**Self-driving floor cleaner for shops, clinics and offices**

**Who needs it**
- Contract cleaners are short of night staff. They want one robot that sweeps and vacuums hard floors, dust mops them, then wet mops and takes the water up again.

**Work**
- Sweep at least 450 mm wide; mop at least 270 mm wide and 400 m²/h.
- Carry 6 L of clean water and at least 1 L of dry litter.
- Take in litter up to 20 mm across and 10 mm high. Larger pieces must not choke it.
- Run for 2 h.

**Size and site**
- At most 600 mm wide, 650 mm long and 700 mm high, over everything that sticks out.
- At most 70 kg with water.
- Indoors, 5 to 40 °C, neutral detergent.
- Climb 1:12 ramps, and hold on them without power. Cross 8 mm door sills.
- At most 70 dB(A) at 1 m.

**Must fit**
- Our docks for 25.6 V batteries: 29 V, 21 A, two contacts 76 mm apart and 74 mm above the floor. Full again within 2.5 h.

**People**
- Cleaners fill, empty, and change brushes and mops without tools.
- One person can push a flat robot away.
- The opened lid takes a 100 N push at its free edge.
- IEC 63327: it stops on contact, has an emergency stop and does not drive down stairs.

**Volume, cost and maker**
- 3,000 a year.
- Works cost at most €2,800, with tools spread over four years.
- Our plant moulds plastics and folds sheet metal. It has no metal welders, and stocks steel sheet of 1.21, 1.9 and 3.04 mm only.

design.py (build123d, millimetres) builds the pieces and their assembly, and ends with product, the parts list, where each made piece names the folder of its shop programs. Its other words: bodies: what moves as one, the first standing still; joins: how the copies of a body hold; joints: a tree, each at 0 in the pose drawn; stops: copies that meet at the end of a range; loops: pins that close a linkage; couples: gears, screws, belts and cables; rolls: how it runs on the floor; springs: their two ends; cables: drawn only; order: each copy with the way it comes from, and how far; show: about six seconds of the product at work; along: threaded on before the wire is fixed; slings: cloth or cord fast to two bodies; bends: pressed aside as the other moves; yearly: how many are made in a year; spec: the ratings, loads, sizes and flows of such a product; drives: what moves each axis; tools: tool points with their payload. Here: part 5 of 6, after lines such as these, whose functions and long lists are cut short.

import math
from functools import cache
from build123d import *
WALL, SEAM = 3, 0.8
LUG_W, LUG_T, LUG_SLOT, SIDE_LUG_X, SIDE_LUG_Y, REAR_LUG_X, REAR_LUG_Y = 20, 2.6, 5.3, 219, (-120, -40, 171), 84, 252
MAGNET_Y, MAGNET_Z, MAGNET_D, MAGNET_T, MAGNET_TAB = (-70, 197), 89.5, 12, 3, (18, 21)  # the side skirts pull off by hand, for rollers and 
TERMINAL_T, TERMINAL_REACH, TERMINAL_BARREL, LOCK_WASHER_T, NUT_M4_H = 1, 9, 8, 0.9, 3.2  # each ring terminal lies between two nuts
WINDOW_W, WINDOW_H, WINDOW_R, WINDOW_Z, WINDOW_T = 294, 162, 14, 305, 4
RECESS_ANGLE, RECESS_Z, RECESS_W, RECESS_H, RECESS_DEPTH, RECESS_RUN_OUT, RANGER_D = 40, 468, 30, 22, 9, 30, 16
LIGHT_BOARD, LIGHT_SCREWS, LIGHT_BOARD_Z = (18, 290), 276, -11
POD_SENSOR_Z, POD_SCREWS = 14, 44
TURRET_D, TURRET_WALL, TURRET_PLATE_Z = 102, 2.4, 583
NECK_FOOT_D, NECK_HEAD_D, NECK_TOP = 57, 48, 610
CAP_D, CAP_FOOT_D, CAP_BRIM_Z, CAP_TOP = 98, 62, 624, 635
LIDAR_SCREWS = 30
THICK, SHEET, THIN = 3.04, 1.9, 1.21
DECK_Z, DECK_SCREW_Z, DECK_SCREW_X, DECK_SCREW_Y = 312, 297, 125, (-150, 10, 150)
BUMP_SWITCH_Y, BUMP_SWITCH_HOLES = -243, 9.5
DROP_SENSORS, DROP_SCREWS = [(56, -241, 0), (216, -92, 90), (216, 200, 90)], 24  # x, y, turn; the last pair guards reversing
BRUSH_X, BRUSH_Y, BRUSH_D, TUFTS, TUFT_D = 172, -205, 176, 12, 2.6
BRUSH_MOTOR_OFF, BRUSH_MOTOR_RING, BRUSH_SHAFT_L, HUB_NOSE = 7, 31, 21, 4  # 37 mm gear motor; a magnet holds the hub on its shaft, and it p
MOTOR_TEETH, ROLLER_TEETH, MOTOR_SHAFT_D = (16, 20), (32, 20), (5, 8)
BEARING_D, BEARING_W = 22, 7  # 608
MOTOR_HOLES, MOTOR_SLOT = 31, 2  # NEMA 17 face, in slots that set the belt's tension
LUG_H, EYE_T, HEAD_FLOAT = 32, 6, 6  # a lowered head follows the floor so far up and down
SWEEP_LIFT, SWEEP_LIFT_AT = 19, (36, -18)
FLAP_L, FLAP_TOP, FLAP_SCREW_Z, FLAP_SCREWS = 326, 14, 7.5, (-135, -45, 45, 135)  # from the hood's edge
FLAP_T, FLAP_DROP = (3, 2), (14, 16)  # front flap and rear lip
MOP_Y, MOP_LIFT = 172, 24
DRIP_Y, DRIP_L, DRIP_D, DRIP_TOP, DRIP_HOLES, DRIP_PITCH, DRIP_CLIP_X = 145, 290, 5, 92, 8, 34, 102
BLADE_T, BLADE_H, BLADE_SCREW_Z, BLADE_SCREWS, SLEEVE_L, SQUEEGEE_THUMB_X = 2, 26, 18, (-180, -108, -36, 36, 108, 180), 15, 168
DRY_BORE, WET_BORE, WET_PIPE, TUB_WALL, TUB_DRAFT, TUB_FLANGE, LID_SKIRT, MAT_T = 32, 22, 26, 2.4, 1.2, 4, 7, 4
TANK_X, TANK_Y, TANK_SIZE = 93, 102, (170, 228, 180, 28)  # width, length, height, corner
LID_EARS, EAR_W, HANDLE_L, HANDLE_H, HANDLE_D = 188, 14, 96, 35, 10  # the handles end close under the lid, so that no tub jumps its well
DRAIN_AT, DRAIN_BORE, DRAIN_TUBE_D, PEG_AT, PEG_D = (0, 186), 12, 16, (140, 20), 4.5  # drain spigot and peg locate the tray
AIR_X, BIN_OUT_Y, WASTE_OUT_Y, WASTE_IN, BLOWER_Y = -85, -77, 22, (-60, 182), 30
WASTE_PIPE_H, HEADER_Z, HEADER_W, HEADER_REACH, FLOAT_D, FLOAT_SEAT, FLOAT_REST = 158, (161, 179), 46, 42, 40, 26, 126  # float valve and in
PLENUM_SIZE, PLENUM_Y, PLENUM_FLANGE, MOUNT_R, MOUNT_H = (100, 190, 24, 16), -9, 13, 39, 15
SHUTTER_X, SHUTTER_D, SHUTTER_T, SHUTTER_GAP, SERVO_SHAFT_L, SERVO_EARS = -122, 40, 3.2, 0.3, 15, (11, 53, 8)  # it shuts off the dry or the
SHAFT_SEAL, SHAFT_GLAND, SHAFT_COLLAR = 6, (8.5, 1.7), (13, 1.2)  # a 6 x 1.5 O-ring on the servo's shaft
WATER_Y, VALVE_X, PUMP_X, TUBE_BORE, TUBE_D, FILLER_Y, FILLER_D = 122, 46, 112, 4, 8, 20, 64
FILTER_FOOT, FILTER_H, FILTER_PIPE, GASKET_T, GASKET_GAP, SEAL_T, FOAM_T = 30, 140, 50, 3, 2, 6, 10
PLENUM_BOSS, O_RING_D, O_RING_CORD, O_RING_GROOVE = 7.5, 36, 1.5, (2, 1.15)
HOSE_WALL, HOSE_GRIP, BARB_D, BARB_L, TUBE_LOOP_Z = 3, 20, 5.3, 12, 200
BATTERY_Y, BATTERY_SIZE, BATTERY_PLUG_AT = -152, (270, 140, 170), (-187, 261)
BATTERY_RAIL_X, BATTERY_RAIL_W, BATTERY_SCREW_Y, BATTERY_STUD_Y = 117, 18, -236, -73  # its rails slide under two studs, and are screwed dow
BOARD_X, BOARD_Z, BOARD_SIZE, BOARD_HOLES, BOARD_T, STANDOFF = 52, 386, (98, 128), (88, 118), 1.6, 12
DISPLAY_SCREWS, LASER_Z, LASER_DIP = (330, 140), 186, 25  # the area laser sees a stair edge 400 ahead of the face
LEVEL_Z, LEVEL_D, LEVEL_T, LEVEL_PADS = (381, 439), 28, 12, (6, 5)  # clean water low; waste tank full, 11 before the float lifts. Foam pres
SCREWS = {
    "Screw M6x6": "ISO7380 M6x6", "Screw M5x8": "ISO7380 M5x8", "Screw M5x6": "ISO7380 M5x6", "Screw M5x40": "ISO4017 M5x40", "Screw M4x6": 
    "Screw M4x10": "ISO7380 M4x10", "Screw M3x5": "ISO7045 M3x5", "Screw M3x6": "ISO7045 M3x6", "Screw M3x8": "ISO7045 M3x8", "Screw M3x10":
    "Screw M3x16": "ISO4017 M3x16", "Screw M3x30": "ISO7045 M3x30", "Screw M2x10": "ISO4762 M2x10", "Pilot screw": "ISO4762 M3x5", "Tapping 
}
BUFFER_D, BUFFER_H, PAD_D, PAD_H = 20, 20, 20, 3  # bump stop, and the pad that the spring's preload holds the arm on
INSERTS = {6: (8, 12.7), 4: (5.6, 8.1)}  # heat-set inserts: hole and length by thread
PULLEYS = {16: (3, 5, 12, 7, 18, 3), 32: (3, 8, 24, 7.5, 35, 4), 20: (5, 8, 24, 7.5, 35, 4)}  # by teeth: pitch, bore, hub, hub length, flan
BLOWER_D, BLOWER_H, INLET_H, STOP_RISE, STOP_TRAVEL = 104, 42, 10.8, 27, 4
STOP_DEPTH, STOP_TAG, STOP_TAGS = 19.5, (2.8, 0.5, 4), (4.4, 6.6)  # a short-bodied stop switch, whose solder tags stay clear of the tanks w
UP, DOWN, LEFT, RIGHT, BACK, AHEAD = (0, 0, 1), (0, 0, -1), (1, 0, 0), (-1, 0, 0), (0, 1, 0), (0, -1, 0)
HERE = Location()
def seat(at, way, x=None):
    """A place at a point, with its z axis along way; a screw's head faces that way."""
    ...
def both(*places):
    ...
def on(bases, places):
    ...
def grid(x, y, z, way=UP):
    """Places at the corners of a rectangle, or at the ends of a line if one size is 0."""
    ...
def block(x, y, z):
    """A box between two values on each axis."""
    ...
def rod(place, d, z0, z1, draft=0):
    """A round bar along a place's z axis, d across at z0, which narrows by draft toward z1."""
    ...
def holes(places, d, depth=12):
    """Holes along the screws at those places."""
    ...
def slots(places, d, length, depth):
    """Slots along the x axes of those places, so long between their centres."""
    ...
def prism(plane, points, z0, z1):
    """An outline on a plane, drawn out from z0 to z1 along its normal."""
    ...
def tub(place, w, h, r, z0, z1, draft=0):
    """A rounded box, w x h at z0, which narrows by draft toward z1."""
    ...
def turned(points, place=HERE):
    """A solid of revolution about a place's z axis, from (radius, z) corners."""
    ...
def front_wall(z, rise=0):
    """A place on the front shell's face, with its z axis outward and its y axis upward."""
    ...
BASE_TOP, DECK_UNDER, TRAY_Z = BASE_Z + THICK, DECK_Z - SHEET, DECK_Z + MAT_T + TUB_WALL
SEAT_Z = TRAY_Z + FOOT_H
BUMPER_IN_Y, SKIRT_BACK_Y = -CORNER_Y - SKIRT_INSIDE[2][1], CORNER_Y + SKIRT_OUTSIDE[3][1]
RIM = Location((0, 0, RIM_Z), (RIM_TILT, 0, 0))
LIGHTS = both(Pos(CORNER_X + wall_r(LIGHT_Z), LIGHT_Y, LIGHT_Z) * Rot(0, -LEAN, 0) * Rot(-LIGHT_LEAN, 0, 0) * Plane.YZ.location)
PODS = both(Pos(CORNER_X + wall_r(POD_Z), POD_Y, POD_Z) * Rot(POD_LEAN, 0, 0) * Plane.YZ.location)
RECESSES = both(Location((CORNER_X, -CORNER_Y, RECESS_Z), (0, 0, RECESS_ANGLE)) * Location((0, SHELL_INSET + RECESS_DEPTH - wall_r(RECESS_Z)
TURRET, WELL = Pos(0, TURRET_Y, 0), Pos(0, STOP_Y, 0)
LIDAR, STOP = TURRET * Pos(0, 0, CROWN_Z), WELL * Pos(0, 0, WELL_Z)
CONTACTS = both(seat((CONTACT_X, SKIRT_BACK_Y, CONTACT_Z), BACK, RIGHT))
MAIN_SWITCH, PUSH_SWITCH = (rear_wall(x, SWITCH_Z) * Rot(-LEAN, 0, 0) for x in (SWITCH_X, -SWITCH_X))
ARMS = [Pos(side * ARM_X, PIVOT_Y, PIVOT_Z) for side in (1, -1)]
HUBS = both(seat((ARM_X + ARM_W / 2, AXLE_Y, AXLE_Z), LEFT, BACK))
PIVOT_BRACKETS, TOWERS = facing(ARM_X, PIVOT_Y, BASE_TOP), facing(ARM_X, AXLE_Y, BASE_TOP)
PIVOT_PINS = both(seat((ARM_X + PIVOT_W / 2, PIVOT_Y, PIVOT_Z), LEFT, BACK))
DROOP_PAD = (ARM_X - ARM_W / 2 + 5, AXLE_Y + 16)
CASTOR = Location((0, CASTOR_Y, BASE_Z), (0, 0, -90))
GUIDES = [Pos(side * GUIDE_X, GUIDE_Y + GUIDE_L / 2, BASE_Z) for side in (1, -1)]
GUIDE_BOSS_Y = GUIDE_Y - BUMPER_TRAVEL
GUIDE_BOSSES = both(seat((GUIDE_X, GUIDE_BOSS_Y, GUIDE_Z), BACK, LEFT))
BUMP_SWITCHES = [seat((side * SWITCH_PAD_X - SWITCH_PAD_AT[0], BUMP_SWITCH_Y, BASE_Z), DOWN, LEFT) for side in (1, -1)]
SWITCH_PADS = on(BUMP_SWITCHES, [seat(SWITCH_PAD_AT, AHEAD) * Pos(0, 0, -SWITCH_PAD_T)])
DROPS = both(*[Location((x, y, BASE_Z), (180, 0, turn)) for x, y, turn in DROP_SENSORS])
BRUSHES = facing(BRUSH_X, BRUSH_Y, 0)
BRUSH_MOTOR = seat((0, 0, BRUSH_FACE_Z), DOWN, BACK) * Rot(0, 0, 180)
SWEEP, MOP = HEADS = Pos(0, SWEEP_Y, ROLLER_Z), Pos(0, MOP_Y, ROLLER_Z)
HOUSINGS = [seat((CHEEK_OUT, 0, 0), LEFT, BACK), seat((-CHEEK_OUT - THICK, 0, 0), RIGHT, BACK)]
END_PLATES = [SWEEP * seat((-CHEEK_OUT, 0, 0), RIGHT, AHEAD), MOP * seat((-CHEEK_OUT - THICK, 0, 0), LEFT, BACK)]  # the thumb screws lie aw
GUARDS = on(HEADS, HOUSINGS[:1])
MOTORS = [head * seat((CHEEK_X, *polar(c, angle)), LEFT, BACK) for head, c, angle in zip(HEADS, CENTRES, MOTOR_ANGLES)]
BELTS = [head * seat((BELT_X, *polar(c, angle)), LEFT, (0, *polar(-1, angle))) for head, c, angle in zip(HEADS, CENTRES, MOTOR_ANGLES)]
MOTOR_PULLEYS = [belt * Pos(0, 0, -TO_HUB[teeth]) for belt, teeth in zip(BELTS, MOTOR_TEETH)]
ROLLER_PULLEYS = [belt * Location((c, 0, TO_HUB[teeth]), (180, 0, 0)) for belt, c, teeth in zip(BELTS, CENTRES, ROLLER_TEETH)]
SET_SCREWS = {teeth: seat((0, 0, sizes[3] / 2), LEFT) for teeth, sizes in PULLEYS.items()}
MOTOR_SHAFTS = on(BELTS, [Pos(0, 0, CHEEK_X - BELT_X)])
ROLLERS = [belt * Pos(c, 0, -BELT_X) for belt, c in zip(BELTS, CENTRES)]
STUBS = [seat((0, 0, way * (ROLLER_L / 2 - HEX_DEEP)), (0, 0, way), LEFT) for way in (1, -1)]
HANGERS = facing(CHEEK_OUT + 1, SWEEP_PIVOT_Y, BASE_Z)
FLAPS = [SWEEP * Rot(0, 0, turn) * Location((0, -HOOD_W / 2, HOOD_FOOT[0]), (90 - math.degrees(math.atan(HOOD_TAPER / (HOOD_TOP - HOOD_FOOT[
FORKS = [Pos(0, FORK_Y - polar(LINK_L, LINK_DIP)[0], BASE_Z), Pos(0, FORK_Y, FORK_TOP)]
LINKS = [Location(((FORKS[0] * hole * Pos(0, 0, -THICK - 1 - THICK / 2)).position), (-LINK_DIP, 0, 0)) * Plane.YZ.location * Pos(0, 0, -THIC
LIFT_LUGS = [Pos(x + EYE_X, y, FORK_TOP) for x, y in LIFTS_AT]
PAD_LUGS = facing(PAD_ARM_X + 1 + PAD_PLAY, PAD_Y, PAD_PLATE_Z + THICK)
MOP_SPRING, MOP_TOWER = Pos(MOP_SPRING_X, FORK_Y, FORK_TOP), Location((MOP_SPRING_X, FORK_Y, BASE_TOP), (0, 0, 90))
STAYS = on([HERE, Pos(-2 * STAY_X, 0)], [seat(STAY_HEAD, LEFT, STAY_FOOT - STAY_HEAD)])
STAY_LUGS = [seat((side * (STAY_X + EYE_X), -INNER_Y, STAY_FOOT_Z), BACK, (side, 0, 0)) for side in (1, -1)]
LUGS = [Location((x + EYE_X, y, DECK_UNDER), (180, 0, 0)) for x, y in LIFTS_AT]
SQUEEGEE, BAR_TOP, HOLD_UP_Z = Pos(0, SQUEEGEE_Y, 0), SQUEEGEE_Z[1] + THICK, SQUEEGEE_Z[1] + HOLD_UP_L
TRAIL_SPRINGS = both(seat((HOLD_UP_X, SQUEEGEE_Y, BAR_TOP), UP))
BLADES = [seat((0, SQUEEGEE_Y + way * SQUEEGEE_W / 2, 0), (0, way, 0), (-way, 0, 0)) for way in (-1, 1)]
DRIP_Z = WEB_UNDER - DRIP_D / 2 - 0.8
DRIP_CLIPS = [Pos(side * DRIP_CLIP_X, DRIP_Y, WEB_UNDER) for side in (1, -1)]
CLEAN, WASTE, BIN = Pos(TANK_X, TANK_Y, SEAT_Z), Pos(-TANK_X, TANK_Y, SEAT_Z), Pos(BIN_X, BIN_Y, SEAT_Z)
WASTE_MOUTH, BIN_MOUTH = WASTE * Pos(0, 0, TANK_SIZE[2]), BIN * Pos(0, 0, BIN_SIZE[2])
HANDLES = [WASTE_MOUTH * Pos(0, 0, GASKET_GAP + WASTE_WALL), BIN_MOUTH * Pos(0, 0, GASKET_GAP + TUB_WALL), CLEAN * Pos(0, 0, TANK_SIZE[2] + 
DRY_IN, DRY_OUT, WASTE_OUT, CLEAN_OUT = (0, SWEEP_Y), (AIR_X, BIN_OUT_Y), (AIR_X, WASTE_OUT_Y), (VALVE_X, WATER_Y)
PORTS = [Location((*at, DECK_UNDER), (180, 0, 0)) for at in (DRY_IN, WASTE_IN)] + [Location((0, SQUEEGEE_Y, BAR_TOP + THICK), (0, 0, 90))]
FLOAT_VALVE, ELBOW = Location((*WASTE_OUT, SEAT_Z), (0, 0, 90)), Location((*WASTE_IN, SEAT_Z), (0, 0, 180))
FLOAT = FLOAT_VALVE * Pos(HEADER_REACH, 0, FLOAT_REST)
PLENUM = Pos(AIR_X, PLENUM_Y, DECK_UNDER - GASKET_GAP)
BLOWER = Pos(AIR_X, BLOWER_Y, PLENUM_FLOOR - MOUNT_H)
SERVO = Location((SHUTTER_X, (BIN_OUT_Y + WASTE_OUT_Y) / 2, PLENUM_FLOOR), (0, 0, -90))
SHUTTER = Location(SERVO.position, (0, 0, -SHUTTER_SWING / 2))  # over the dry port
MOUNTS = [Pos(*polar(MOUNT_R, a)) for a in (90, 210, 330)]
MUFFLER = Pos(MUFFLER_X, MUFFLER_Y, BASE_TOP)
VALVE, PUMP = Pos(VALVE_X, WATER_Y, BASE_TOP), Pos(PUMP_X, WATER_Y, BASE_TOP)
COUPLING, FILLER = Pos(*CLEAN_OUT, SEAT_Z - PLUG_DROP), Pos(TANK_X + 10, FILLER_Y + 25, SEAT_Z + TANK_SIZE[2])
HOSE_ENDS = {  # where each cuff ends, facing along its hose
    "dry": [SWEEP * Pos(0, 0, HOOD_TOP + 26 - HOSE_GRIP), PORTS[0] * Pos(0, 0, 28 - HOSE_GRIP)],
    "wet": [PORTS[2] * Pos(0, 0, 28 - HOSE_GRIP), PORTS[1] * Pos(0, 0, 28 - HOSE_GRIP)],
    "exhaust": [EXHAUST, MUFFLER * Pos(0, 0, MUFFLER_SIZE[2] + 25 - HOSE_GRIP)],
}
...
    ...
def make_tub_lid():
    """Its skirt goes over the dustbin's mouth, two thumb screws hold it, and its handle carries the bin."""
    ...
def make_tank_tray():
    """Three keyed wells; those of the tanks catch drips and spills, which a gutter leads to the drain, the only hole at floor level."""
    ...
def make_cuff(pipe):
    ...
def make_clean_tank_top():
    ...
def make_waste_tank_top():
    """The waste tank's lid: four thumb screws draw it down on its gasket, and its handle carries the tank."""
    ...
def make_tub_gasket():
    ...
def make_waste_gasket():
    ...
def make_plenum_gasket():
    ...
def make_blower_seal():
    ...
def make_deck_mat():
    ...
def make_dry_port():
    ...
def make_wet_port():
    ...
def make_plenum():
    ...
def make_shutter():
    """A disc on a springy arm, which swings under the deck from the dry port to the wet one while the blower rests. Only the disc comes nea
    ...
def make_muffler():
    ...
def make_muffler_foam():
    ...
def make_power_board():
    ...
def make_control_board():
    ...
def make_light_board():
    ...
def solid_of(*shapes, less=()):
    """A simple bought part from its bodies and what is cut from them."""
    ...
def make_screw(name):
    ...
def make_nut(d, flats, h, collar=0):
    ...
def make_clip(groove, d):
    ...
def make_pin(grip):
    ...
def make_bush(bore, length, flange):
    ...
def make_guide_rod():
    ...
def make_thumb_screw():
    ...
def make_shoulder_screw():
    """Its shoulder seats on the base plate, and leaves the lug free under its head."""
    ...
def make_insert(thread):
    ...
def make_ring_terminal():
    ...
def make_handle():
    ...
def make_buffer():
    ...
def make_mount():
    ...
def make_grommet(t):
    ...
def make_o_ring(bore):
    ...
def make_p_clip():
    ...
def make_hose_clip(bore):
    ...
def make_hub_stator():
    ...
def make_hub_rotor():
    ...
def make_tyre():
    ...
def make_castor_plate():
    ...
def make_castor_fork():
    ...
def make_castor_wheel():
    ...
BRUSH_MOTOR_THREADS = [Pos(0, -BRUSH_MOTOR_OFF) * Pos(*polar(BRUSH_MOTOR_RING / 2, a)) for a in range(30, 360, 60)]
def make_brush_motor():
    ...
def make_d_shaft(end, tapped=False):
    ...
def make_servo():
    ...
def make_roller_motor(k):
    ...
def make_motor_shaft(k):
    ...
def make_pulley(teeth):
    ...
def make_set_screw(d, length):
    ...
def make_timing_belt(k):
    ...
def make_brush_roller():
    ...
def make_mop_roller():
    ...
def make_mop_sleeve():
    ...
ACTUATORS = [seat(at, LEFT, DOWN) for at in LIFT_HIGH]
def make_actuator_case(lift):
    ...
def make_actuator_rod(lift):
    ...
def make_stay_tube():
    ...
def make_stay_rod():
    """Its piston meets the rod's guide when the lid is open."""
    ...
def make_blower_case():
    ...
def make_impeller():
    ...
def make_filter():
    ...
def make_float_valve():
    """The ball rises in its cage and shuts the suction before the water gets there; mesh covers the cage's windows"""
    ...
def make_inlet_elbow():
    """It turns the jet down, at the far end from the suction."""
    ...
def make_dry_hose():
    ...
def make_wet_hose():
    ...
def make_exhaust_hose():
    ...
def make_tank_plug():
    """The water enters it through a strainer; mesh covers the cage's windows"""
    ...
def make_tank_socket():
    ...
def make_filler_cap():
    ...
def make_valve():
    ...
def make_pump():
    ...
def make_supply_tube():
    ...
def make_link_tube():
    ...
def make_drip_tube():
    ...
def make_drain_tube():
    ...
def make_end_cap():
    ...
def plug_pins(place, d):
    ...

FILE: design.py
def make_battery():
    (w, l, h), half, rear = BATTERY_SIZE, BATTERY_RAIL_W / 2, BATTERY_Y + BATTERY_SIZE[1] / 2
    rails = [Pos(x, 0) * block((-half, half), y, (0, t)) for x in (BATTERY_RAIL_X, -BATTERY_RAIL_X) for y, t in (((BATTERY_SCREW_Y - 7, rear), 3), ((rear, BATTERY_STUD_Y + 8), LUG_T))]
    forks = slots(on(within(BATTERY, at("battery studs")), [Location((0, 5, 0), (0, 0, 90))]), LUG_SLOT, 10, LUG_T)
    return solid_of(tub(Pos(0, BATTERY_Y), w, l, 8, 3, h + 3), *rails, less=[*holes(within(BATTERY, at("battery")), 5.5), *forks, *plug_pins(within(BATTERY, [BATTERY_PLUG])[0], 7.98)])


def make_battery_plug():
    return solid_of(tub(HERE, 30, 16, 2, 0, 12), *plug_pins(HERE, 8))


def boxed(name, foot, body, t, d=4.5, less=()):
    """A unit that stands on a foot with screw holes."""
    return solid_of(tub(HERE, *foot, 3, 0, t), body, less=[*holes(EAR_SCREWS[name], d), *less])


def make_computer():
    return boxed("computer", (144, 100), tub(HERE, 120, 110, 4, 0, 42), 2, less=[block((x - 2.5, x + 2.5), (-55, 55), (33, 42)) for x in range(-48, 49, 8)])


def make_wheel_driver():
    return boxed("driver", (140, 88), tub(HERE, 118, 88, 3, 0, 30), 3)


def make_contactor():
    return boxed("contactor", (24, 72), rod(HERE, 40, 0, 50) + [rod(Pos(x, 0), 9, 50, 56) for x in (-10, 10)], 3)


def make_fuse_holder():
    return boxed("fuse", (72, 20), tub(HERE, 50, 24, 4, 0, 22), 3)


def make_charge_diode():
    return boxed("fuse", (72, 20), tub(HERE, 50, 26, 2, 0, 16), 3)


def make_standby_battery():
    return boxed("standby", (124, 46), tub(HERE, 104, 46, 3, 0, 22), 2)


def make_speaker():
    return boxed("speaker", (52, 52), turned([(0, 0), (24, 0), (24, 4), (15, 12), (15, 22), (0, 22)]), 1.5, 3.4, [turned([(0, 0), (21, 0), (6, 8), (0, 6)])])


def threaded_behind(name, *bodies):
    return solid_of(*bodies, less=[rod(screw, 3, -SHEET, -SHEET - 4) for screw in REAR_THREADS[name]])


def make_display():
    """An open-frame display, which four ears hold off the upright."""
    ears = [tub(Pos(screw.position.X * 0.98, screw.position.Y), 22, 16, 3, 0, 1.5) for screw in EAR_SCREWS["display"]]
    return solid_of(tub(HERE, WINDOW_W + 20, WINDOW_H + 26, 4, 1.5, 13.5), *ears, less=holes(EAR_SCREWS["display"], 4.5))


def make_depth_camera():
    return threaded_behind("depth camera", tub(HERE, 90, 22, 10, 0, 14), *[rod(Pos(x, 0), 9, 14, 17) for x in (-30, -4, 30)])


def make_camera():
    return threaded_behind("camera", tub(HERE, 28, 18, 2, 0, 8), turned([(0, 8), (4, 8), (4, 17), (2.5, 18.5), (0, 19)]))


def make_area_laser():
    return threaded_behind("laser", tub(HERE, 50, 18, 3, 0, 22), *[rod(Location((x, 1, 18), (LASER_DIP, 0, 0)), 8, 0, 6.5) for x in (-12, 12)])


def make_ranger():
    return solid_of(turned([(0, -14), (RANGER_D / 2 - 0.1, -14), (RANGER_D / 2 - 0.1, 0), (9.5, 0), (9, 1.5), (6, 1.5), (6, 0.8), (0, 0.8)]))


def make_pod_sensor():
    return solid_of(tub(HERE, 16, POD_SCREWS + 8, 2, -BOARD_T, 0), tub(HERE, 12, 30, 2, 0, 9), less=holes(grid(0, POD_SCREWS, 0), 3.2))


def make_drop_sensor():
    return solid_of(tub(HERE, DROP_SCREWS + 8, 9, 3, 0, 2), tub(HERE, 16, 13, 2, 0, 11), less=holes(grid(DROP_SCREWS, 0, 2), 3.2))


def make_switch_case():
    terminals = [block((x - 0.25, x + 0.25), (-9.3, -2.9), (1.6, 4.8)) for x in (-8, 0.8, 8)]
    return solid_of(block((-9.9, 9.9), (-2.9, 7.3), (0, 6.4)), *terminals, less=holes(grid(BUMP_SWITCH_HOLES, 0, 6.4), 2.35))


def make_switch_lever():
    return solid_of(Location((-8.6, 7.6, 0), (0, 0, 12.5)) * block((0, 16), (-0.15, 0.15), (1.4, 5)), block((-9, -8.4), (7.3, 7.75), (1.4, 5)))


def make_lidar_base():
    return solid_of(turned([(0, 0), (23, 0), (23, 10), (21, 12), (4.05, 12), (4.05, 4), (0, 4)]), less=holes(grid(LIDAR_SCREWS, 0, 0, DOWN), 3, 5))


def make_lidar_rotor():
    return solid_of(turned([(0, 4.1), (4, 4.1), (4, 12.3), (17.5, 12.3), (17.5, 31, 2), (0, 31)]), less=[rod(seat((0, y, 23), LEFT), 8, 13, 20) for y in (-5, 5)])


def make_stop_body():
    return solid_of(turned([(0, -9.5), (8, -9.5), (8, 0), (10, 0), (10, 5, 1.2), (6.7, 5), (6.7, 0), (0, 0)]))


def make_stop_head():
    return solid_of(turned([(0, 4.2), (6.55, 4.2), (6.55, STOP_RISE - 14), (15, STOP_RISE - 14, 1.5), (15, STOP_RISE, 5), (0, STOP_RISE)]))


def make_stop_contacts():
    (w, t, h), (x, y) = STOP_TAG, STOP_TAGS
    tags = [Pos(i * x, j * y) * block((-w / 2, w / 2), (-t / 2, t / 2), (-STOP_DEPTH, h - STOP_DEPTH)) for i in (-1, 1) for j in (-1, 1)]
    return solid_of(tub(HERE, 20, 20, 2, -9.5, h - STOP_DEPTH), *tags)


def make_rocker_switch():
    rocker = prism(Plane.XZ, [(-11, 2), (11, 2), (11, 7), (0, 4), (-11, 3)], -8, 8)
    wings = [prism(Plane.XZ, [(side * 14, -WALL - 0.05), (side * 14.9, -WALL - 0.05), (side * 14, -12)], -4, 4) for side in (1, -1)]
    return solid_of(tub(HERE, 31, 25, 1.5, 0, 2), tub(HERE, 28.4, 21.4, 1, 0, -18), rocker, *wings, *[block((x - 0.4, x + 0.4), (-3, 3), (-27, -18)) for x in (-6, 6)])


def placed(piece, places):
    return [place * piece for place in places]


def spots(piece):
    """Every place of one kind of fastener."""
    return [place for kind, places in FIXINGS.values() if kind == piece for place in places]


def fastened(piece):
    return placed(make_screw(piece), spots(piece))


if __name__ == "__main__":
    assembly = Compound(children=[
        make_base_plate(),  # Base plate-1
        make_left_upright(),  # Left upright-1
        make_right_upright(),  # Right upright-1
        make_front_upright(),  # Front upright-1
        CROSS_BAR * make_cross_bar(),  # Cross bar-1
        make_rear_upright(),  # Rear upright-1
        make_deck(),  # Deck-1
        make_cover(),  # Board cover-1
        make_bumper(),  # Bumper-1
        *placed(make_switch_pad(), SWITCH_PADS),  # Switch pad
        make_left_skirt(),  # Left skirt-1
        make_right_skirt(),  # Right skirt-1
        make_rear_skirt(),  # Rear skirt-1
        make_belt(),  # Trim band-1
        make_left_panel(),  # Left panel-1
        make_right_panel(),  # Right panel-1
        make_rear_shell(),  # Rear shell-1
        make_hatch(),  # Hatch-1
        make_front_shell(),  # Front shell-1
        make_fascia(),  # Fascia-1
        front_wall(WINDOW_Z, 0.1) * make_display_window(),  # Display window-1
        *placed(make_pod(), PODS),  # Pod
        *placed(make_light_lens(), LIGHTS),  # Light lens
        *placed(make_light_board(), sunk(LIGHTS, BOARD_T - LIGHT_BOARD_Z)),  # Light board
        *placed(make_contact(), CONTACTS),  # Charging contact
        RIM * make_rim(),  # Rim-1
        make_lid(),  # Lid-1
        make_rail(),  # Rail-1
        make_turret_base(),  # Turret base-1
        TURRET * Pos(0, 0, TURRET_PLATE_Z) * make_turret_neck(),  # Turret neck-1
        TURRET * Pos(0, 0, NECK_TOP) * make_cap_dish(),  # Cap dish-1
        TURRET * Pos(0, 0, CAP_BRIM_Z) * make_cap_dome(),  # Cap dome-1
        make_hinge_bracket(),  # Hinge bracket-1
        make_lid_yoke(),  # Lid yoke-1
        *placed(make_stay_lug(), STAY_LUGS),  # Stay lug
        ARMS[0] * make_left_arm(),  # Left arm-1
        ARMS[1] * make_right_arm(),  # Right arm-1
        *placed(make_pivot_bracket(), PIVOT_BRACKETS),  # Pivot bracket

        *placed(make_pivot_pin(), PIVOT_PINS),  # Pivot pin
        *placed(make_spring_tower(), TOWERS),  # Spring tower
        *placed(make_wheel_spring(), at("arm buffers")),  # Wheel spring
        *placed(make_bumper_guide(), GUIDES),  # Bumper guide
        *placed(make_bumper_spring(), sunk(GUIDE_BOSSES, GUIDE_BOSS_Y - BUMPER_IN_Y)),  # Bumper spring
        *placed(make_brush_bracket(), BRUSHES),  # Brush bracket
        *placed(make_brush_hub(), BRUSHES),  # Brush hub
        *placed(make_tuft(), on(BRUSHES, tuft_places())),  # Tuft
        SWEEP * make_sweeper_carrier(),  # Sweeper carrier-1
        SWEEP * make_sweeper_hood(),  # Sweeper hood-1
        *placed(make_sweeper_hanger(), HANGERS),  # Sweeper hanger
        FLAPS[0] * make_front_flap(),  # Front flap-1
        FLAPS[1] * make_rear_lip(),  # Rear lip-1
        *placed(make_flap_strip(), [flap * Pos(0, FLAP_SCREW_Z, t) for flap, t in zip(FLAPS, FLAP_T)]),  # Flap strip
        GUARDS[0] * make_sweeper_guard(),  # Sweeper guard-1
        GUARDS[1] * make_mop_guard(),  # Mop guard-1
        *placed(make_end_plate(), END_PLATES),  # End plate
        MOP * make_mop_carrier(),  # Mop carrier-1
        MOP * make_mop_hood(),  # Mop hood-1
        MOP * make_motor_bracket(),  # Motor bracket-1
        *placed(make_bearing_housing(), on(HEADS, HOUSINGS)),  # Bearing housing
        *placed(make_drive_stub(), on(ROLLERS, STUBS[:1])),  # Drive stub
        *placed(make_idle_stub(), on(ROLLERS, STUBS[1:])),  # Idle stub
        *placed(make_link_fork(), FORKS),  # Link fork
        *placed(make_link(), LINKS),  # Link
        *placed(make_lift_lug(), LIFT_LUGS),  # Lift lug
        *placed(make_eye_lug(), LUGS),  # Eye lug
        MOP_TOWER * make_mop_tower(),  # Mop tower-1
        MOP_SPRING * make_mop_spring(),  # Mop spring-1
        make_dust_mop_arm(),  # Dust mop arm-1
        *placed(make_pad_lug(), PAD_LUGS),  # Pad lug
        make_dust_mop_plate(),  # Dust mop plate-1
        make_pad_holder(),  # Pad holder-1
        make_dust_mop(),  # Dust mop-1
        make_drip_bar(),  # Drip bar-1
        make_squeegee_bracket(),  # Squeegee bracket-1
        make_squeegee_arm(),  # Squeegee arm-1
        SQUEEGEE * make_squeegee_bar(),  # Squeegee bar-1
        *placed(make_squeegee_spring(), TRAIL_SPRINGS),  # Squeegee spring
        SQUEEGEE * make_squeegee(),  # Squeegee-1
        BLADES[0] * make_front_blade(),  # Front blade-1
        BLADES[1] * make_rear_blade(),  # Rear blade-1
        *placed(make_blade_strip(), on(BLADES, [Pos(0, BLADE_SCREW_Z, BLADE_T)])),  # Blade strip
        Pos(0, 0, DECK_Z) * make_deck_mat(),  # Deck mat-1
        Pos(0, 0, TRAY_Z) * make_tank_tray(),  # Tank tray-1
        CLEAN * make_clean_tank(),  # Clean tank-1
        CLEAN * Pos(0, 0, TANK_SIZE[2]) * make_clean_tank_top(),  # Clean tank top-1
        WASTE * make_waste_tank(),  # Waste tank-1
        WASTE_MOUTH * Pos(0, 0, GASKET_GAP - GASKET_T) * make_waste_gasket(),  # Waste gasket-1
        WASTE_MOUTH * Pos(0, 0, GASKET_GAP) * make_waste_tank_top(),  # Waste tank top-1
        BIN * make_dustbin(),  # Dustbin-1
        BIN_MOUTH * Pos(0, 0, GASKET_GAP - GASKET_T) * make_tub_gasket(),  # Tub gasket-1
        BIN_MOUTH * Pos(0, 0, GASKET_GAP) * make_tub_lid(),  # Tub lid-1
        PORTS[0] * make_dry_port(),  # Dry port-1
        *placed(make_wet_port(), PORTS[1:]),  # Wet port
        PLENUM * make_plenum(),  # Plenum-1
        SHUTTER * make_shutter(),  # Shutter-1
        PLENUM * make_plenum_gasket(),  # Plenum gasket-1
        BLOWER * Pos(0, 0, INLET_H) * make_blower_seal(),  # Blower seal-1
        MUFFLER * make_muffler(),  # Muffler-1
        *placed(make_muffler_foam(), [MUFFLER * Pos(0, 0, k * FOAM_T) for k in range(6)]),  # Muffler foam
        POWER_BOARD * make_power_board(),  # Power board-1
        CONTROL_BOARD * make_control_board(),  # Control board-1
        *placed(make_hub_stator(), HUBS),  # Hub stator
        *placed(make_hub_rotor(), HUBS),  # Hub rotor
        *placed(make_tyre(), HUBS),  # Tyre
        CASTOR * make_castor_plate(),  # Castor plate-1
        CASTOR * make_castor_fork(),  # Castor fork-1
        CASTOR * make_castor_wheel(),  # Castor wheel-1
        *placed(make_brush_motor(), on(BRUSHES, [BRUSH_MOTOR])),  # Brush motor
        *placed(make_d_shaft(BRUSH_SHAFT_L), on(BRUSHES, [BRUSH_MOTOR])),  # Brush motor shaft
        MOTORS[0] * make_roller_motor(0),  # Sweeper motor-1
        MOTOR_SHAFTS[0] * make_motor_shaft(0),  # Sweeper motor shaft-1
        MOTORS[1] * make_roller_motor(1),  # Mop motor-1
        MOTOR_SHAFTS[1] * make_motor_shaft(1),  # Mop motor shaft-1
        MOTOR_PULLEYS[0] * make_pulley(MOTOR_TEETH[0]),  # Small pulley-1
        *placed(make_set_screw(3, 4), spots("Set screw M3")),  # Set screw M3
        ROLLER_PULLEYS[0] * make_pulley(ROLLER_TEETH[0]),  # Large pulley-1
        *placed(make_pulley(ROLLER_TEETH[1]), [MOTOR_PULLEYS[1], ROLLER_PULLEYS[1]]),  # Mop pulley
        *placed(make_set_screw(4, 8), spots("Set screw M4")),  # Set screw M4
        BELTS[0] * make_timing_belt(0),  # Timing belt-1
        BELTS[1] * make_timing_belt(1),  # Mop belt-1
        ROLLERS[0] * make_brush_roller(),  # Brush roller-1
        ROLLERS[1] * make_mop_roller(),  # Mop roller-1
        ROLLERS[1] * make_mop_sleeve(),  # Mop sleeve-1
        *placed(ring(8, 12.5, BEARING_W), on(HEADS, HOUSINGS)),  # Inner ring
        *placed(ring(12.6, BEARING_D, BEARING_W), on(HEADS, HOUSINGS)),  # Outer ring
        ACTUATORS[0] * make_actuator_case(MOP_LIFT),  # Actuator case-1
        ACTUATORS[0] * make_actuator_rod(MOP_LIFT),  # Actuator rod-1
        ACTUATORS[1] * make_actuator_case(SWEEP_LIFT),  # Sweeper actuator case-1
        ACTUATORS[1] * make_actuator_rod(SWEEP_LIFT),  # Sweeper actuator rod-1
        *placed(make_stay_tube(), STAYS),  # Gas spring tube
        *placed(make_stay_rod(), STAYS),  # Gas spring rod
        SERVO * make_servo(),  # Flap servo-1
        SHUTTER * make_d_shaft(SERVO_SHAFT_L, tapped=True),  # Flap servo shaft-1
        BLOWER * make_blower_case(),  # Blower-1
        BLOWER * make_impeller(),  # Impeller-1
        *placed(make_mount(), on([BLOWER], MOUNTS)),  # Blower mount
        Pos(*DRY_OUT, SEAT_Z) * make_filter(),  # Filter-1
        FLOAT_VALVE * make_float_valve(),  # Float valve-1
        FLOAT * solid_of(Solid.make_sphere(FLOAT_D / 2)),  # Float ball-1
        ELBOW * make_inlet_elbow(),  # Inlet elbow-1
        *placed(make_handle(), HANDLES),  # Handle
        make_dry_hose(),  # Dry hose-1
        make_wet_hose(),  # Wet hose-1
        make_exhaust_hose(),  # Exhaust hose-1
        *placed(make_hose_clip(DRY_BORE), HOSE_ENDS["dry"][1:] + HOSE_ENDS["exhaust"]),  # Hose clip 38
        *placed(make_hose_clip(WET_BORE), HOSE_ENDS["wet"][1:]),  # Hose clip 28
        *placed(make_o_ring(O_RING_D), sunk(PORTS, O_RING_CORD / 2 - O_RING_GROOVE[1])),  # O-ring
        SERVO * Pos(0, 0, O_RING_CORD / 2) * make_o_ring(SHAFT_SEAL),  # Shaft O-ring-1
        *placed(make_cuff(DRY_BORE), [Pos(*at, DECK_Z) for at in (DRY_IN, DRY_OUT, WASTE_OUT)]),  # Large cuff
        Pos(*WASTE_IN, DECK_Z) * make_cuff(WET_PIPE),  # Small cuff-1
        COUPLING * make_tank_plug(),  # Tank plug-1
        COUPLING * make_tank_socket(),  # Tank socket-1
        FILLER * make_filler_cap(),  # Filler cap-1
        VALVE * make_valve(),  # Solenoid valve-1
        PUMP * make_pump(),  # Pump-1
        make_supply_tube(),  # Supply tube-1
        make_link_tube(),  # Link tube-1
        make_drip_tube(),  # Drip tube-1
        make_drain_tube(),  # Drain tube-1
        seat((-DRIP_L / 2, DRIP_Y, DRIP_Z), LEFT) * make_end_cap(),  # End cap-1
        *placed(make_p_clip(), DRIP_CLIPS),  # P-clip
        BATTERY * make_battery(),  # Battery-1
        BATTERY_PLUG * make_battery_plug(),  # Battery plug-1
        STANDBY * make_standby_battery(),  # Standby battery-1
        COMPUTER * make_computer(),  # Computer-1
        DRIVER * make_wheel_driver(),  # Wheel driver-1
        CONTACTOR * make_contactor(),  # Contactor-1
        FUSE * make_fuse_holder(),  # Fuse holder-1
        CHARGE_FUSE * make_fuse_holder(),  # Charge fuse-1
        BRANCH_FUSES * make_fuse_holder(),  # Branch fuses-1
        CHARGE_DIODE * make_charge_diode(),  # Charge diode-1
        SPEAKER * make_speaker(),  # Speaker-1
        MAIN_SWITCH * make_rocker_switch(),  # Main switch-1
        PUSH_SWITCH * make_rocker_switch(),  # Push-mode switch-1
        DISPLAY * make_display(),  # Display-1
        DEPTH_CAMERA * make_depth_camera(),  # Depth camera-1
        CAMERA * make_camera(),  # Camera-1
        LASER * make_area_laser(),  # Area laser-1
        *placed(make_ranger(), RECESSES),  # Ultrasonic sensor
        *placed(make_pod_sensor(), sunk(PODS, -POD_SENSOR_Z)),  # Wall sensor
        *placed(make_drop_sensor(), DROPS),  # Drop sensor
        *placed(solid_of(rod(HERE, LEVEL_D, 0, LEVEL_T)), LEVELS),  # Level sensor
        LEVEL_SEATS[0] * solid_of(rod(HERE, LEVEL_D, 0, LEVEL_PADS[0])),  # Thick sensor pad-1
        LEVEL_SEATS[1] * solid_of(rod(HERE, LEVEL_D, 0, LEVEL_PADS[1])),  # Thin sensor pad-1
        *placed(make_switch_case(), BUMP_SWITCHES),  # Bumper switch
        *placed(make_switch_lever(), BUMP_SWITCHES),  # Switch lever
        LIDAR * make_lidar_base(),  # Lidar-1
        LIDAR * make_lidar_rotor(),  # Lidar rotor-1
        STOP * make_stop_body(),  # Stop body-1
        STOP * make_stop_head(),  # Stop head-1
        STOP * Pos(0, 0, -TURRET_WALL - 4) * ring(16, 20, 4),  # Stop nut-1
        STOP * make_stop_contacts(),  # Stop contacts-1
        *placed(solid_of(rod(HERE, PAD_D, 0, -PAD_H, 28)), both(seat((*DROOP_PAD, BASE_TOP), DOWN))),  # Droop pad
        *placed(make_grommet(THICK), spots("Grommet")),  # Grommet
        *placed(make_grommet(SHEET), spots("Deck grommet")),  # Deck grommet
        *placed(make_buffer(), spots("Buffer")),  # Buffer
        *placed(make_guide_rod(), spots("Guide rod")),  # Guide rod
        *placed(make_insert(6), spots("Insert")),  # Insert
        *placed(make_insert(4), spots("Insert M4")),  # Insert M4
        *placed(make_thumb_screw(), spots("Thumb screw")),  # Thumb screw
        *placed(make_shoulder_screw(), spots("Skirt screw")),  # Skirt screw
        *placed(make_shoulder_screw(), spots("Battery stud")),  # Battery stud
        *fastened("Pilot screw"),  # Pilot screw
        *placed(ring(3.2, 6, SLEEVE_L), spots("Sleeve")),  # Sleeve
        *placed(solid_of(rod(HERE, MAGNET_D, 0, MAGNET_T)), spots("Magnet")),  # Magnet
        *placed(make_ring_terminal(), spots("Ring terminal")),  # Ring terminal
        *placed(ring(4.1, 7.6, LOCK_WASHER_T), spots("Lock washer")),  # Lock washer
        *placed(make_bush(8, 5.5, 15), spots("Bush 8")),  # Bush 8
        *placed(make_bush(6, 4, 12), spots("Bush 6")),  # Bush 6
        *placed(make_pin(GRIPS["Pin"]), spots("Pin")),  # Pin
        *placed(make_pin(GRIPS["Eye pin"]), spots("Eye pin")),  # Eye pin
        *placed(make_clip(5, 11), spots("Clip 5")),  # Clip 5
        *placed(make_clip(6, 12), spots("Clip 6")),  # Clip 6
        *placed(ring(3, 4.2, STANDOFF), spots("Standoff")),  # Standoff
        *placed(solid_of(rod(HERE, 4, 0, 16)), spots("Stud")),  # Stud
        *placed(ring(15, 28, 2.5), spots("Washer M14")),  # Washer M14
        *placed(make_nut(14, 21, 7), spots("Nut M14")),  # Nut M14
        *placed(make_nut(5, 8, 4.7, 1.5), spots("Nut M5")),  # Nut M5
        *placed(make_nut(5, 8, 2.5), spots("Thin nut M5")),  # Thin nut M5
        *placed(make_nut(4, 7, NUT_M4_H), spots("Nut M4")),  # Nut M4
        *placed(make_nut(3, 5.5, 2.4), spots("Nut M3")),  # Nut M3
        *fastened("Screw M6x6"),  # Screw M6x6
        *fastened("Screw M5x40"),  # Screw M5x40
        *fastened("Screw M5x8"),  # Screw M5x8
        *fastened("Screw M5x6"),  # Screw M5x6
        *fastened("Screw M4x10"),  # Screw M4x10
        *fastened("Screw M4x8"),  # Screw M4x8
        *fastened("Screw M4x6"),  # Screw M4x6
        *fastened("Screw M3x30"),  # Screw M3x30
        *fastened("Screw M3x16"),  # Screw M3x16
        *fastened("Screw M3x10"),  # Screw M3x10
        *fastened("Screw M3x8"),  # Screw M3x8
        *fastened("Screw M3x6"),  # Screw M3x6
        *fastened("Screw M3x5"),  # Screw M3x5
        *fastened("Screw M2x10"),  # Screw M2x10
        *fastened("Tapping screw 4.2"),  # Tapping screw 4.2
        *fastened("Tapping screw 2.9"),  # Tapping screw 2.9
        *fastened("Tapping screw 2.9 short"),  # Tapping screw 2.9 short
    ])


# The product


def xyz(v):
    return [round(c, 3) for c in (v.position if isinstance(v, Location) else v)]


def axis_of(place):
    return xyz(Plane(place).z_dir)


def one(*pieces, k=1):
    return [f"{piece}-{k}" for piece in pieces]


def some(piece, *numbers):
    return [f"{piece}-{k}" for k in numbers]


def pair(*pieces):
    return one(*pieces) + one(*pieces, k=2)


def fixed(*sets, side=0):
    """The copies in those sets of fasteners; side 1 or 2 takes the left or the right half of each."""
    names, counts = {}, {}
    for name, (piece, places) in FIXINGS.items():
        first, counts[piece] = counts.get(piece, 0), counts.get(piece, 0) + len(places)
        names[name] = some(piece, *range(first + 1, counts[piece] + 1))
    return [copy for name in sets for k, copy in enumerate(names[name]) if side in (0, 1 + 2 * k // len(names[name]))]


SIDES = {1: "left", 2: "right"}
OUTWARD = {1: LEFT, 2: RIGHT}
SILVER, GRAPHITE, BLACK = "#c9cad0 paint", "#3d3f49 plastic", "#0c0c0e plastic"
MADE = {
    ("PC-ABS", GRAPHITE): ["Bumper", "Left skirt", "Right skirt", "Rear skirt", "Rim", "Turret base"],
    ("PC-ABS", SILVER): ["Left panel", "Right panel", "Rear shell", "Hatch", "Lid"],
    ("PC-ABS", "#2a2b32 plastic"): ["Front shell"],
    ("ABS", "chrome"): ["Trim band", "Cap dish", "Cap dome"],
    ("PC", BLACK): ["Fascia", "Pod"],
    ("PC", "#24252c plastic"): ["Turret neck"],
    ("PC", "#40d0e0 plastic"): ["Light lens"],
    ("acrylic", "#050506 plastic"): ["Display window"],
    ("aluminium 6063-T6", "#0c0c0e paint"): ["Rail"],
    ("structural steel S355", "#2b2c30 paint"): ["Base plate", "Left upright", "Right upright", "Front upright", "Cross bar", "Rear upright", "Deck"],
    ("steel DC01", "#2b2c30 paint"): ["Board cover"],
    ("structural steel S355", "zinc steel"): ["Hinge bracket", "Lid yoke", "Stay lug", "Left arm", "Right arm", "Pivot bracket", "Spring tower", "Bumper guide", "Brush bracket", "Sweeper hanger", "Link fork", "Link", "Lift lug", "Eye lug", "Motor bracket", "Mop tower"],
    ("stainless steel 304", "stainless steel"): ["Sweeper carrier", "Mop carrier", "End plate", "Dust mop arm", "Pad lug", "Dust mop plate", "Squeegee bracket", "Squeegee arm", "Squeegee bar", "Blade strip", "Flap strip",
                                                 "Drip bar", "Pivot pin", "Drive stub", "Idle stub"],
    ("brass C260", "nickel"): ["Charging contact"],
    ("spring steel", "zinc steel"): ["Wheel spring", "Bumper spring", "Mop spring", "Squeegee spring"],
    ("PA6", BLACK): ["Brush hub"],
    ("PA6-GF30", BLACK): ["Bearing housing"],
    ("ABS", BLACK): ["Sweeper hood", "Mop hood", "Sweeper guard", "Mop guard", "Squeegee", "Dry port", "Wet port", "Plenum", "Shutter", "Muffler", "Tank tray", "Pad holder"],
    ("PP", "#e4e6e8 plastic"): ["Clean tank", "Clean tank top"],
    ("PP", "#6c7078 plastic"): ["Waste tank"],
    ("ABS", "#6c7078 plastic"): ["Dustbin", "Tub lid", "Waste tank top"],
    ("rubber NR", "black rubber"): ["Front blade", "Rear blade", "Front flap", "Rear lip"],
    ("foam", "black rubber"): ["Deck mat", "Tub gasket", "Waste gasket", "Plenum gasket", "Blower seal", "Muffler foam", "Switch pad"],
    ("FR4", "green"): ["Power board", "Control board", "Light board"],
}


def unit(name, material, finish, grams, **more):
    return {"bought": name, "material": material, "finish": finish, "grams": grams, **more}


def thread(male, d, places, z0, z1, pitch=None):
    pitch = pitch or {3: 0.5, 4: 0.7, 6: 1}[d]
    return [{"male": male, "d": d, "pitch": pitch, "from": xyz(place * Pos(0, 0, z0)), "to": xyz(place * Pos(0, 0, z1))} for place in places]


def pulley_unit(teeth, grams):
    pitch, bore, hub, _, _, d = PULLEYS[teeth]
    return unit(f"toothed belt pulley {pitch}M, {teeth} teeth, bore {bore}, one M{d} set screw", "aluminium 6061", "aluminium", grams, threads=thread(False, d, [SET_SCREWS[teeth]], bore / 2, hub / 2))


def behind(name):
    return thread(False, 3, REAR_THREADS[name], -SHEET, -SHEET - 4)


HUB_MOTOR = "servo hub motor 140 mm, 24 V 100 W, 6 N m, with spring-applied brake 4 N m, Hall sensors, encoder, sealed bearings and polyurethane tyre"
SWIVEL_CASTOR = "swivel castor, top plate 77 x 67 for M6, 75 x 25 polyurethane, 75 kg"
GEAR_MOTOR = "gear motor 37 mm, 24 V 6 W, 100 rpm, 0.35 N m, steel D shaft"
SWEEPER_MOTOR = "brushless motor 42 mm with driver and Hall sensors, 24 V 57 W, 3000 rpm, 0.18 N m"
MOP_MOTOR = "brushless gear motor 42 mm with driver and Hall sensors, 24 V 57 W, planetary head 10:1, 300 rpm, 1.6 N m, 8 mm stainless shaft in two ball bearings, 200 N radial"
LINEAR_ACTUATOR, SWEEPER_ACTUATOR = (f"electric linear actuator 24 V 12 W, stroke {lift + HEAD_FLOAT}, 200 N, 10 mm/s, self-locking, with end switches" for lift in (MOP_LIFT, SWEEP_LIFT))
FLAP_SERVO = "air flap servo 24 V 2 W, 1 N m, 120 degrees in 2 s, PWM input, D shaft tapped M3"
MOP_ROLLER = "microfibre roller 60 x 320 on a plastic core, 12.7 hexagon sockets"
FLOAT_SHUT_OFF = "float shut-off valve of a wet vacuum, with mesh cage and 40 ball, for a 29 pipe"
GAS_SPRING = "gas spring with eyes 6/15, stroke 50, length 167, 50 N, with end damping"
SUCTION_BLOWER = "brushless wet and dry suction motor (bypass blower) with driver, 24 V 300 W, 15 kPa"
MICROSWITCH = "sealed limit switch with leaf lever, 20 x 10, 3 A"
SCANNER = "360 degree lidar with spindle motor, 5 V 2 W, 10 Hz"
STOP_BUTTON = f"latching red mushroom stop switch 30 mm for a 16 hole, 2 NC, short body {STOP_DEPTH} deep with its solder tags"
MOTOR_THREADS = thread(False, 3, grid(MOTOR_HOLES, MOTOR_HOLES, 0), 0, -4.5)
NUTS = {"Nut M5": "ISO7040 M5", "Thin nut M5": "ISO4035 M5", "Nut M4": "ISO4032 M4", "Nut M3": "ISO4032 M3"}
SET_SCREW_SIZES = {"Set screw M3": "ISO4026 M3x4", "Set screw M4": "ISO4026 M4x8"}
BOUGHT = {
    "Hub stator": unit(HUB_MOTOR, "steel", "steel", 1750, threads=thread(True, 14, [HERE], -1, -18, 1.5)),
    "Hub rotor": unit(HUB_MOTOR, "aluminium", "#1c1c20 paint", 950),
    "Tyre": unit(HUB_MOTOR, "polyurethane rubber", "#1c1c20 rubber", 240),
    "Castor plate": unit(SWIVEL_CASTOR, "zinc steel", "zinc steel", 153),
    "Castor fork": unit(SWIVEL_CASTOR, "zinc steel", "zinc steel", 194),
    "Castor wheel": unit(SWIVEL_CASTOR, "rubber", "#1c1c20 rubber", 87),
    "Brush motor": unit(GEAR_MOTOR, "steel", "zinc steel", 158, threads=thread(False, 3, BRUSH_MOTOR_THREADS, 0, -4)),
    "Brush motor shaft": unit(GEAR_MOTOR, "steel", "steel", 7),
    "Sweeper motor": unit(SWEEPER_MOTOR, "steel", "black paint", 520, threads=MOTOR_THREADS),
    "Sweeper motor shaft": unit(SWEEPER_MOTOR, "steel", "steel", 8),

    "Mop motor": unit(MOP_MOTOR, "steel", "black paint", 880, threads=MOTOR_THREADS),
    "Mop motor shaft": unit(MOP_MOTOR, "stainless steel", "stainless steel", 19),
    "Small pulley": pulley_unit(MOTOR_TEETH[0], 6.6),
    "Large pulley": pulley_unit(ROLLER_TEETH[0], 31),
    "Mop pulley": pulley_unit(ROLLER_TEETH[1], 31),
    "Timing belt": unit("timing belt round-tooth 3 mm, 9 wide, endless, 213 long, 71 teeth", "rubber", "black rubber", 4.2, flexible=True),
    "Mop belt": unit("timing belt round-tooth 5 mm, 9 wide, endless, 240 long, 48 teeth", "rubber", "black rubber", 7.5, flexible=True),
    "Brush roller": unit("roller brush 60 x 320, nylon bristles, 12.7 hexagon sockets", "nylon", "#26262a plastic", 360),
    "Mop roller": unit(MOP_ROLLER, "PP", "#8d949c plastic", 330),
    "Mop sleeve": unit(MOP_ROLLER, "felt", "#8d949c plastic", 70),
    "Tuft": unit("nylon bristle tuft 2.6 x 75", "nylon", BLACK, 0.4, flexible=True),
    "Dust mop": unit("microfibre dust mop pad 300 x 40, with self-adhesive hook tape", "felt", "#8d949c plastic", 14),
    "Inner ring": {"bought": "BEARING 608"},  # 608-2RS C3: sealed, and with play for its tight seat
    "Outer ring": {"bought": "BEARING 608"},
    "Actuator case": unit(LINEAR_ACTUATOR, "aluminium", "aluminium", 260),
    "Actuator rod": unit(LINEAR_ACTUATOR, "aluminium", "aluminium", 35),
    "Sweeper actuator case": unit(SWEEPER_ACTUATOR, "aluminium", "aluminium", 260),
    "Sweeper actuator rod": unit(SWEEPER_ACTUATOR, "aluminium", "aluminium", 35),
    "Flap servo": unit(FLAP_SERVO, "PA6", BLACK, 55),
    "Flap servo shaft": unit(FLAP_SERVO, "stainless steel", "stainless steel", 4, threads=thread(False, 3, [HERE], SERVO_SHAFT_L, SERVO_SHAFT_L - 6)),
    "Gas spring tube": unit(GAS_SPRING, "mild steel S235", "black paint", 53),
    "Gas spring rod": unit(GAS_SPRING, "steel C35", "chrome", 27),
    "Blower": unit(SUCTION_BLOWER, "aluminium", "aluminium", 880, threads=thread(False, 4, MOUNTS, 0, -11)),
    "Impeller": unit(SUCTION_BLOWER, "aluminium", "aluminium", 60),
    "Blower mount": unit("rubber buffer mount 15 x 15 M4, stud 10 mm and tapped hole", "rubber", "black rubber", 7, threads=thread(True, 4, [HERE], 0, -10) + thread(False, 4, [HERE], MOUNT_H, MOUNT_H - 5)),
    "Filter": unit("washable pleated cartridge filter H13, 66 x 140", "PET", "white", 70),
    "Float valve": unit(FLOAT_SHUT_OFF, "PP", BLACK, 32),
    "Float ball": unit(FLOAT_SHUT_OFF, "PP", "white plastic", 6),
    "Inlet elbow": unit("return bend for a 23 pipe", "PP", BLACK, 24),
    "Handle": unit("bow handle 10 round, 96 between M4 holes, 35 high", "aluminium", "black anodised", 30, threads=thread(False, 4, grid(HANDLE_L, 0, 0), 0, 10)),
    "Dry hose": unit("corrugated suction hose 32 bore, 230 long", "TPE", "#55585e rubber", 70, tube=DRY_BORE + 2 * HOSE_WALL),
    "Wet hose": unit("corrugated suction hose 22 bore, 290 long", "TPE", "#55585e rubber", 70, tube=WET_BORE + 2 * HOSE_WALL),
    "Exhaust hose": unit("corrugated suction hose 32 bore, 140 long", "TPE", "#55585e rubber", 45, tube=DRY_BORE + 2 * HOSE_WALL),
    "Hose clip 38": unit("spring band hose clip 38", "spring steel", "zinc steel", 9, flexible=True),
    "Hose clip 28": unit("spring band hose clip 28", "spring steel", "zinc steel", 7, flexible=True),
    "Large cuff": unit("closed-cell EPDM sponge tube 31 x 40, 19 long", "foam", "black rubber", 2),
    "Small cuff": unit("closed-cell EPDM sponge tube 25 x 34, 19 long", "foam", "black rubber", 1.6),
    "Tank plug": unit("self-sealing snap-in tank plug 12, for a 14 hole, with O-ring and 0.25 mesh strainer", "acetal", "white plastic", 6),
    "Tank socket": unit("snap-in coupling socket 12 with barb 5, for a 20.5 hole", "acetal", "white plastic", 7),
    "Filler cap": unit("vented push-in filler cap 64", "TPE", "#2f86c9 rubber", 22),
    "Solenoid valve": unit("solenoid water valve 24 V 3 W, normally shut, barbs 5", "PP", BLACK, 75),
    "Pump": unit("diaphragm water pump 24 V 5 W, 30 to 150 mL/min, barbs 5", "PP", BLACK, 90),
    "Supply tube": unit("silicone tube 4 x 8, 150 long", "silicone", "clear", 5, tube=TUBE_D),
    "Link tube": unit("silicone tube 4 x 8, 26 long", "silicone", "clear", 1, tube=TUBE_D),
    "Drip tube": unit("silicone tube 4 x 8, 220 long", "silicone", "clear", 8, tube=TUBE_D),
    "Drain tube": unit("silicone tube 12 x 16, 210 long", "silicone", "clear", 21, tube=DRAIN_TUBE_D),
    "End cap": unit("rubber end cap 4.7 x 8", "rubber", "black rubber", 0.2),
    "P-clip": unit("P-clip 5 mm, band 10 wide, stainless, M4", "stainless steel", "stainless steel", 2),
    "Battery": unit("lithium iron phosphate battery 25.6 V 42 Ah, with protection board, thermistor, enable input and CAN gauge", "steel", "#2456a6 paint", 10000),
    "Battery plug": unit("keyed two-pole battery plug 50 A, with signal contacts", "PA6", BLACK, 30),
    "Standby battery": unit("NiMH standby battery 24 V 0.7 Ah, cased, with trickle charger and 2 A fuse", "ABS", BLACK, 280),
    "Computer": unit("fanless computer with Wi-Fi and 4G, 24 V 25 W", "aluminium", "black anodised", 650),
    "Wheel driver": unit("dual servo driver with CAN, enable input, brake outputs and brake release input, 24 V, 2 x 15 A", "aluminium", "black anodised", 400),
    "Contactor": unit("DC contactor 50 A, coil 24 V 2 W", "PA6", BLACK, 190),
    "Fuse holder": unit("bolt-down fuse holder with 50 A fuse", "PA6", BLACK, 45),
    "Charge fuse": unit("bolt-down fuse holder with 30 A fuse", "PA6", BLACK, 45),
    "Branch fuses": unit("bolt-down two-way fuse holder with 5 A and 15 A fuses", "PA6", BLACK, 45),
    "Charge diode": unit("ideal diode module 50 A", "aluminium", "black anodised", 50),
    "Speaker": unit("speaker 52 mm, 8 ohm 3 W", "steel", "black paint", 60),
    "Main switch": unit("snap-in main rocker switch 31 x 25, 2 poles, 16 A", "PA6", BLACK, 12),
    "Push-mode switch": unit("snap-in rocker switch 31 x 25, 2 poles, changeover, 16 A", "PA6", BLACK, 12),
    "Display": unit("13.3 inch open-frame display with driver and four ears, 12 V 7 W", "glass", BLACK, 720),
    "Depth camera": unit("stereo depth camera, USB 5 V 3 W", "aluminium", BLACK, 60, threads=behind("depth camera")),
    "Camera": unit("colour camera, USB 5 V 1 W", "ABS", "#30343c plastic", 12, threads=behind("camera")),
    "Area laser": unit("area-array laser range sensor, aimed 25 degrees down, 5 V 2 W", "ABS", BLACK, 25, threads=behind("laser")),
    "Ultrasonic sensor": unit("ultrasonic range sensor 16 mm, 5 V 0.1 W", "ABS", BLACK, 8),
    "Wall sensor": unit("infrared wall distance sensor, 5 V 0.2 W", "ABS", BLACK, 6),
    "Drop sensor": unit("infrared drop sensor, 5 V 0.1 W", "ABS", BLACK, 4),
    "Level sensor": unit("capacitive liquid level sensor 28 mm, 5 V 0.1 W", "ABS", "white plastic", 12),
    **{f"{name} sensor pad": unit(f"self-adhesive foam pad {LEVEL_D} x {t}", "foam", "black rubber", t / 20) for name, t in zip(("Thick", "Thin"), LEVEL_PADS)},
    "Bumper switch": unit(MICROSWITCH, "PBT", BLACK, 1.6),
    "Switch lever": unit(MICROSWITCH, "stainless steel 301", "stainless steel", 0.15, flexible=True),
    "Lidar": unit(SCANNER, "ABS", BLACK, 28, threads=thread(False, 3, grid(LIDAR_SCREWS, 0, 0), 0, 5)),
    "Lidar rotor": unit(SCANNER, "ABS", BLACK, 18),
    "Stop body": unit(STOP_BUTTON, "PA6", BLACK, 5, threads=thread(True, 16, [HERE], -9.5, -0.5, 1)),
    "Stop head": unit(STOP_BUTTON, "PA6", "#d81e22 plastic", 6),
    "Stop nut": unit(STOP_BUTTON, "PA6", "grey plastic", 1.5, threads=thread(False, 16, [HERE], 0, 4, 1)),
    "Stop contacts": unit(STOP_BUTTON, "PA6", "grey plastic", 5),
    "Buffer": unit("rubber buffer 20 x 20 M6, one stud 18 mm", "rubber", "black rubber", 14, threads=thread(True, 6, [HERE], 0, -18)),
    "Grommet": unit("open rubber grommet for a 20 hole in 3 mm sheet", "rubber", "black rubber", 1.2, flexible=True),
    "Deck grommet": unit("open rubber grommet for a 20 hole in 2 mm sheet", "rubber", "black rubber", 1, flexible=True),
    "Guide rod": unit("shoulder screw 8 x 50, M6, ISO 7379", "steel", "black steel", 27, threads=thread(True, 6, [HERE], 0, -11)),
    **{name: unit("low-head shoulder screw 5 x 3, M4, stainless", "stainless steel", "stainless steel", 1.9, threads=thread(True, 4, [HERE], -LUG_T, -LUG_T - 4)) for name in ("Skirt screw", "Battery stud")},
    "Thumb screw": unit("knurled thumb screw M4 x 8, with collar, head 16 x 9.5", "stainless steel 303", "stainless steel", 8.4, threads=thread(True, 4, [HERE], 0, -8)),
    "Insert": unit("brass heat-set insert M6 x 12.7, for an 8 hole", "brass", "brass", 2.8, threads=thread(False, 6, [HERE], 0, -INSERTS[6][1])),
    "Insert M4": unit("brass heat-set insert M4 x 8.1, for a 5.6 hole", "brass", "brass", 1, threads=thread(False, 4, [HERE], 0, -INSERTS[4][1])),
    "Sleeve": unit("round spacer M3 x 15, bore 3.2, outside 6, stainless", "stainless steel", "stainless steel", 2.4),
    "Ring terminal": unit("right-angle ring terminal M4 for 6 mm2, tinned copper", "copper", "tin", 2.5),
    "Lock washer": unit("spring lock washer M4, DIN 127 B, 4.1 x 7.6 x 0.9", "spring steel", "zinc steel", 0.2),
    "Bush 8": unit("flanged plain bush 8 x 10 x 5.5, flange 15, plastic", "filled pa6 with solid lubricant", "dark grey plastic", 0.4),
    "Bush 6": unit("flanged plain bush 6 x 8 x 4, flange 12, plastic", "filled pa6 with solid lubricant", "dark grey plastic", 0.22),
    **{name: unit(f"grooved clevis pin 6, grip {grip:.1f}, stainless", "stainless steel", "stainless steel", 3) for name, grip in GRIPS.items()},
    **{name: {"bought": f"{sold} A2"} for name, sold in (SCREWS | SET_SCREW_SIZES).items()},
    **{name: {"bought": sold, "material": "stainless steel"} for name, sold in NUTS.items()},
    **{name: {"bought": sold} for name, sold in {"Droop pad": "FOOT 20x3", "O-ring": "ORING 36x1.5", "Shaft O-ring": "ORING 6x1.5", "Magnet": "MAGNET 12x3", "Standoff": "STANDOFF M3x12", "Stud": "STUD M4x16",
                                                 "Washer M14": "ISO7089 M14", "Nut M14": "ISO4035 M14x1.5"}.items()},
    "Clip 5": {"bought": "DIN6799 5", "flexible": True},
    "Clip 6": {"bought": "DIN6799 6", "flexible": True},
}


def tufts(k):
    return some("Tuft", *range((k - 1) * TUFTS + 1, k * TUFTS + 1))


def pinned(*sets):
    return fixed(*sets, *[name + " clips" for name in sets])


def link_bushes(k):
    return [fixed(name + " link pins bushes")[k - 1] for name in ("upper", "lower")]
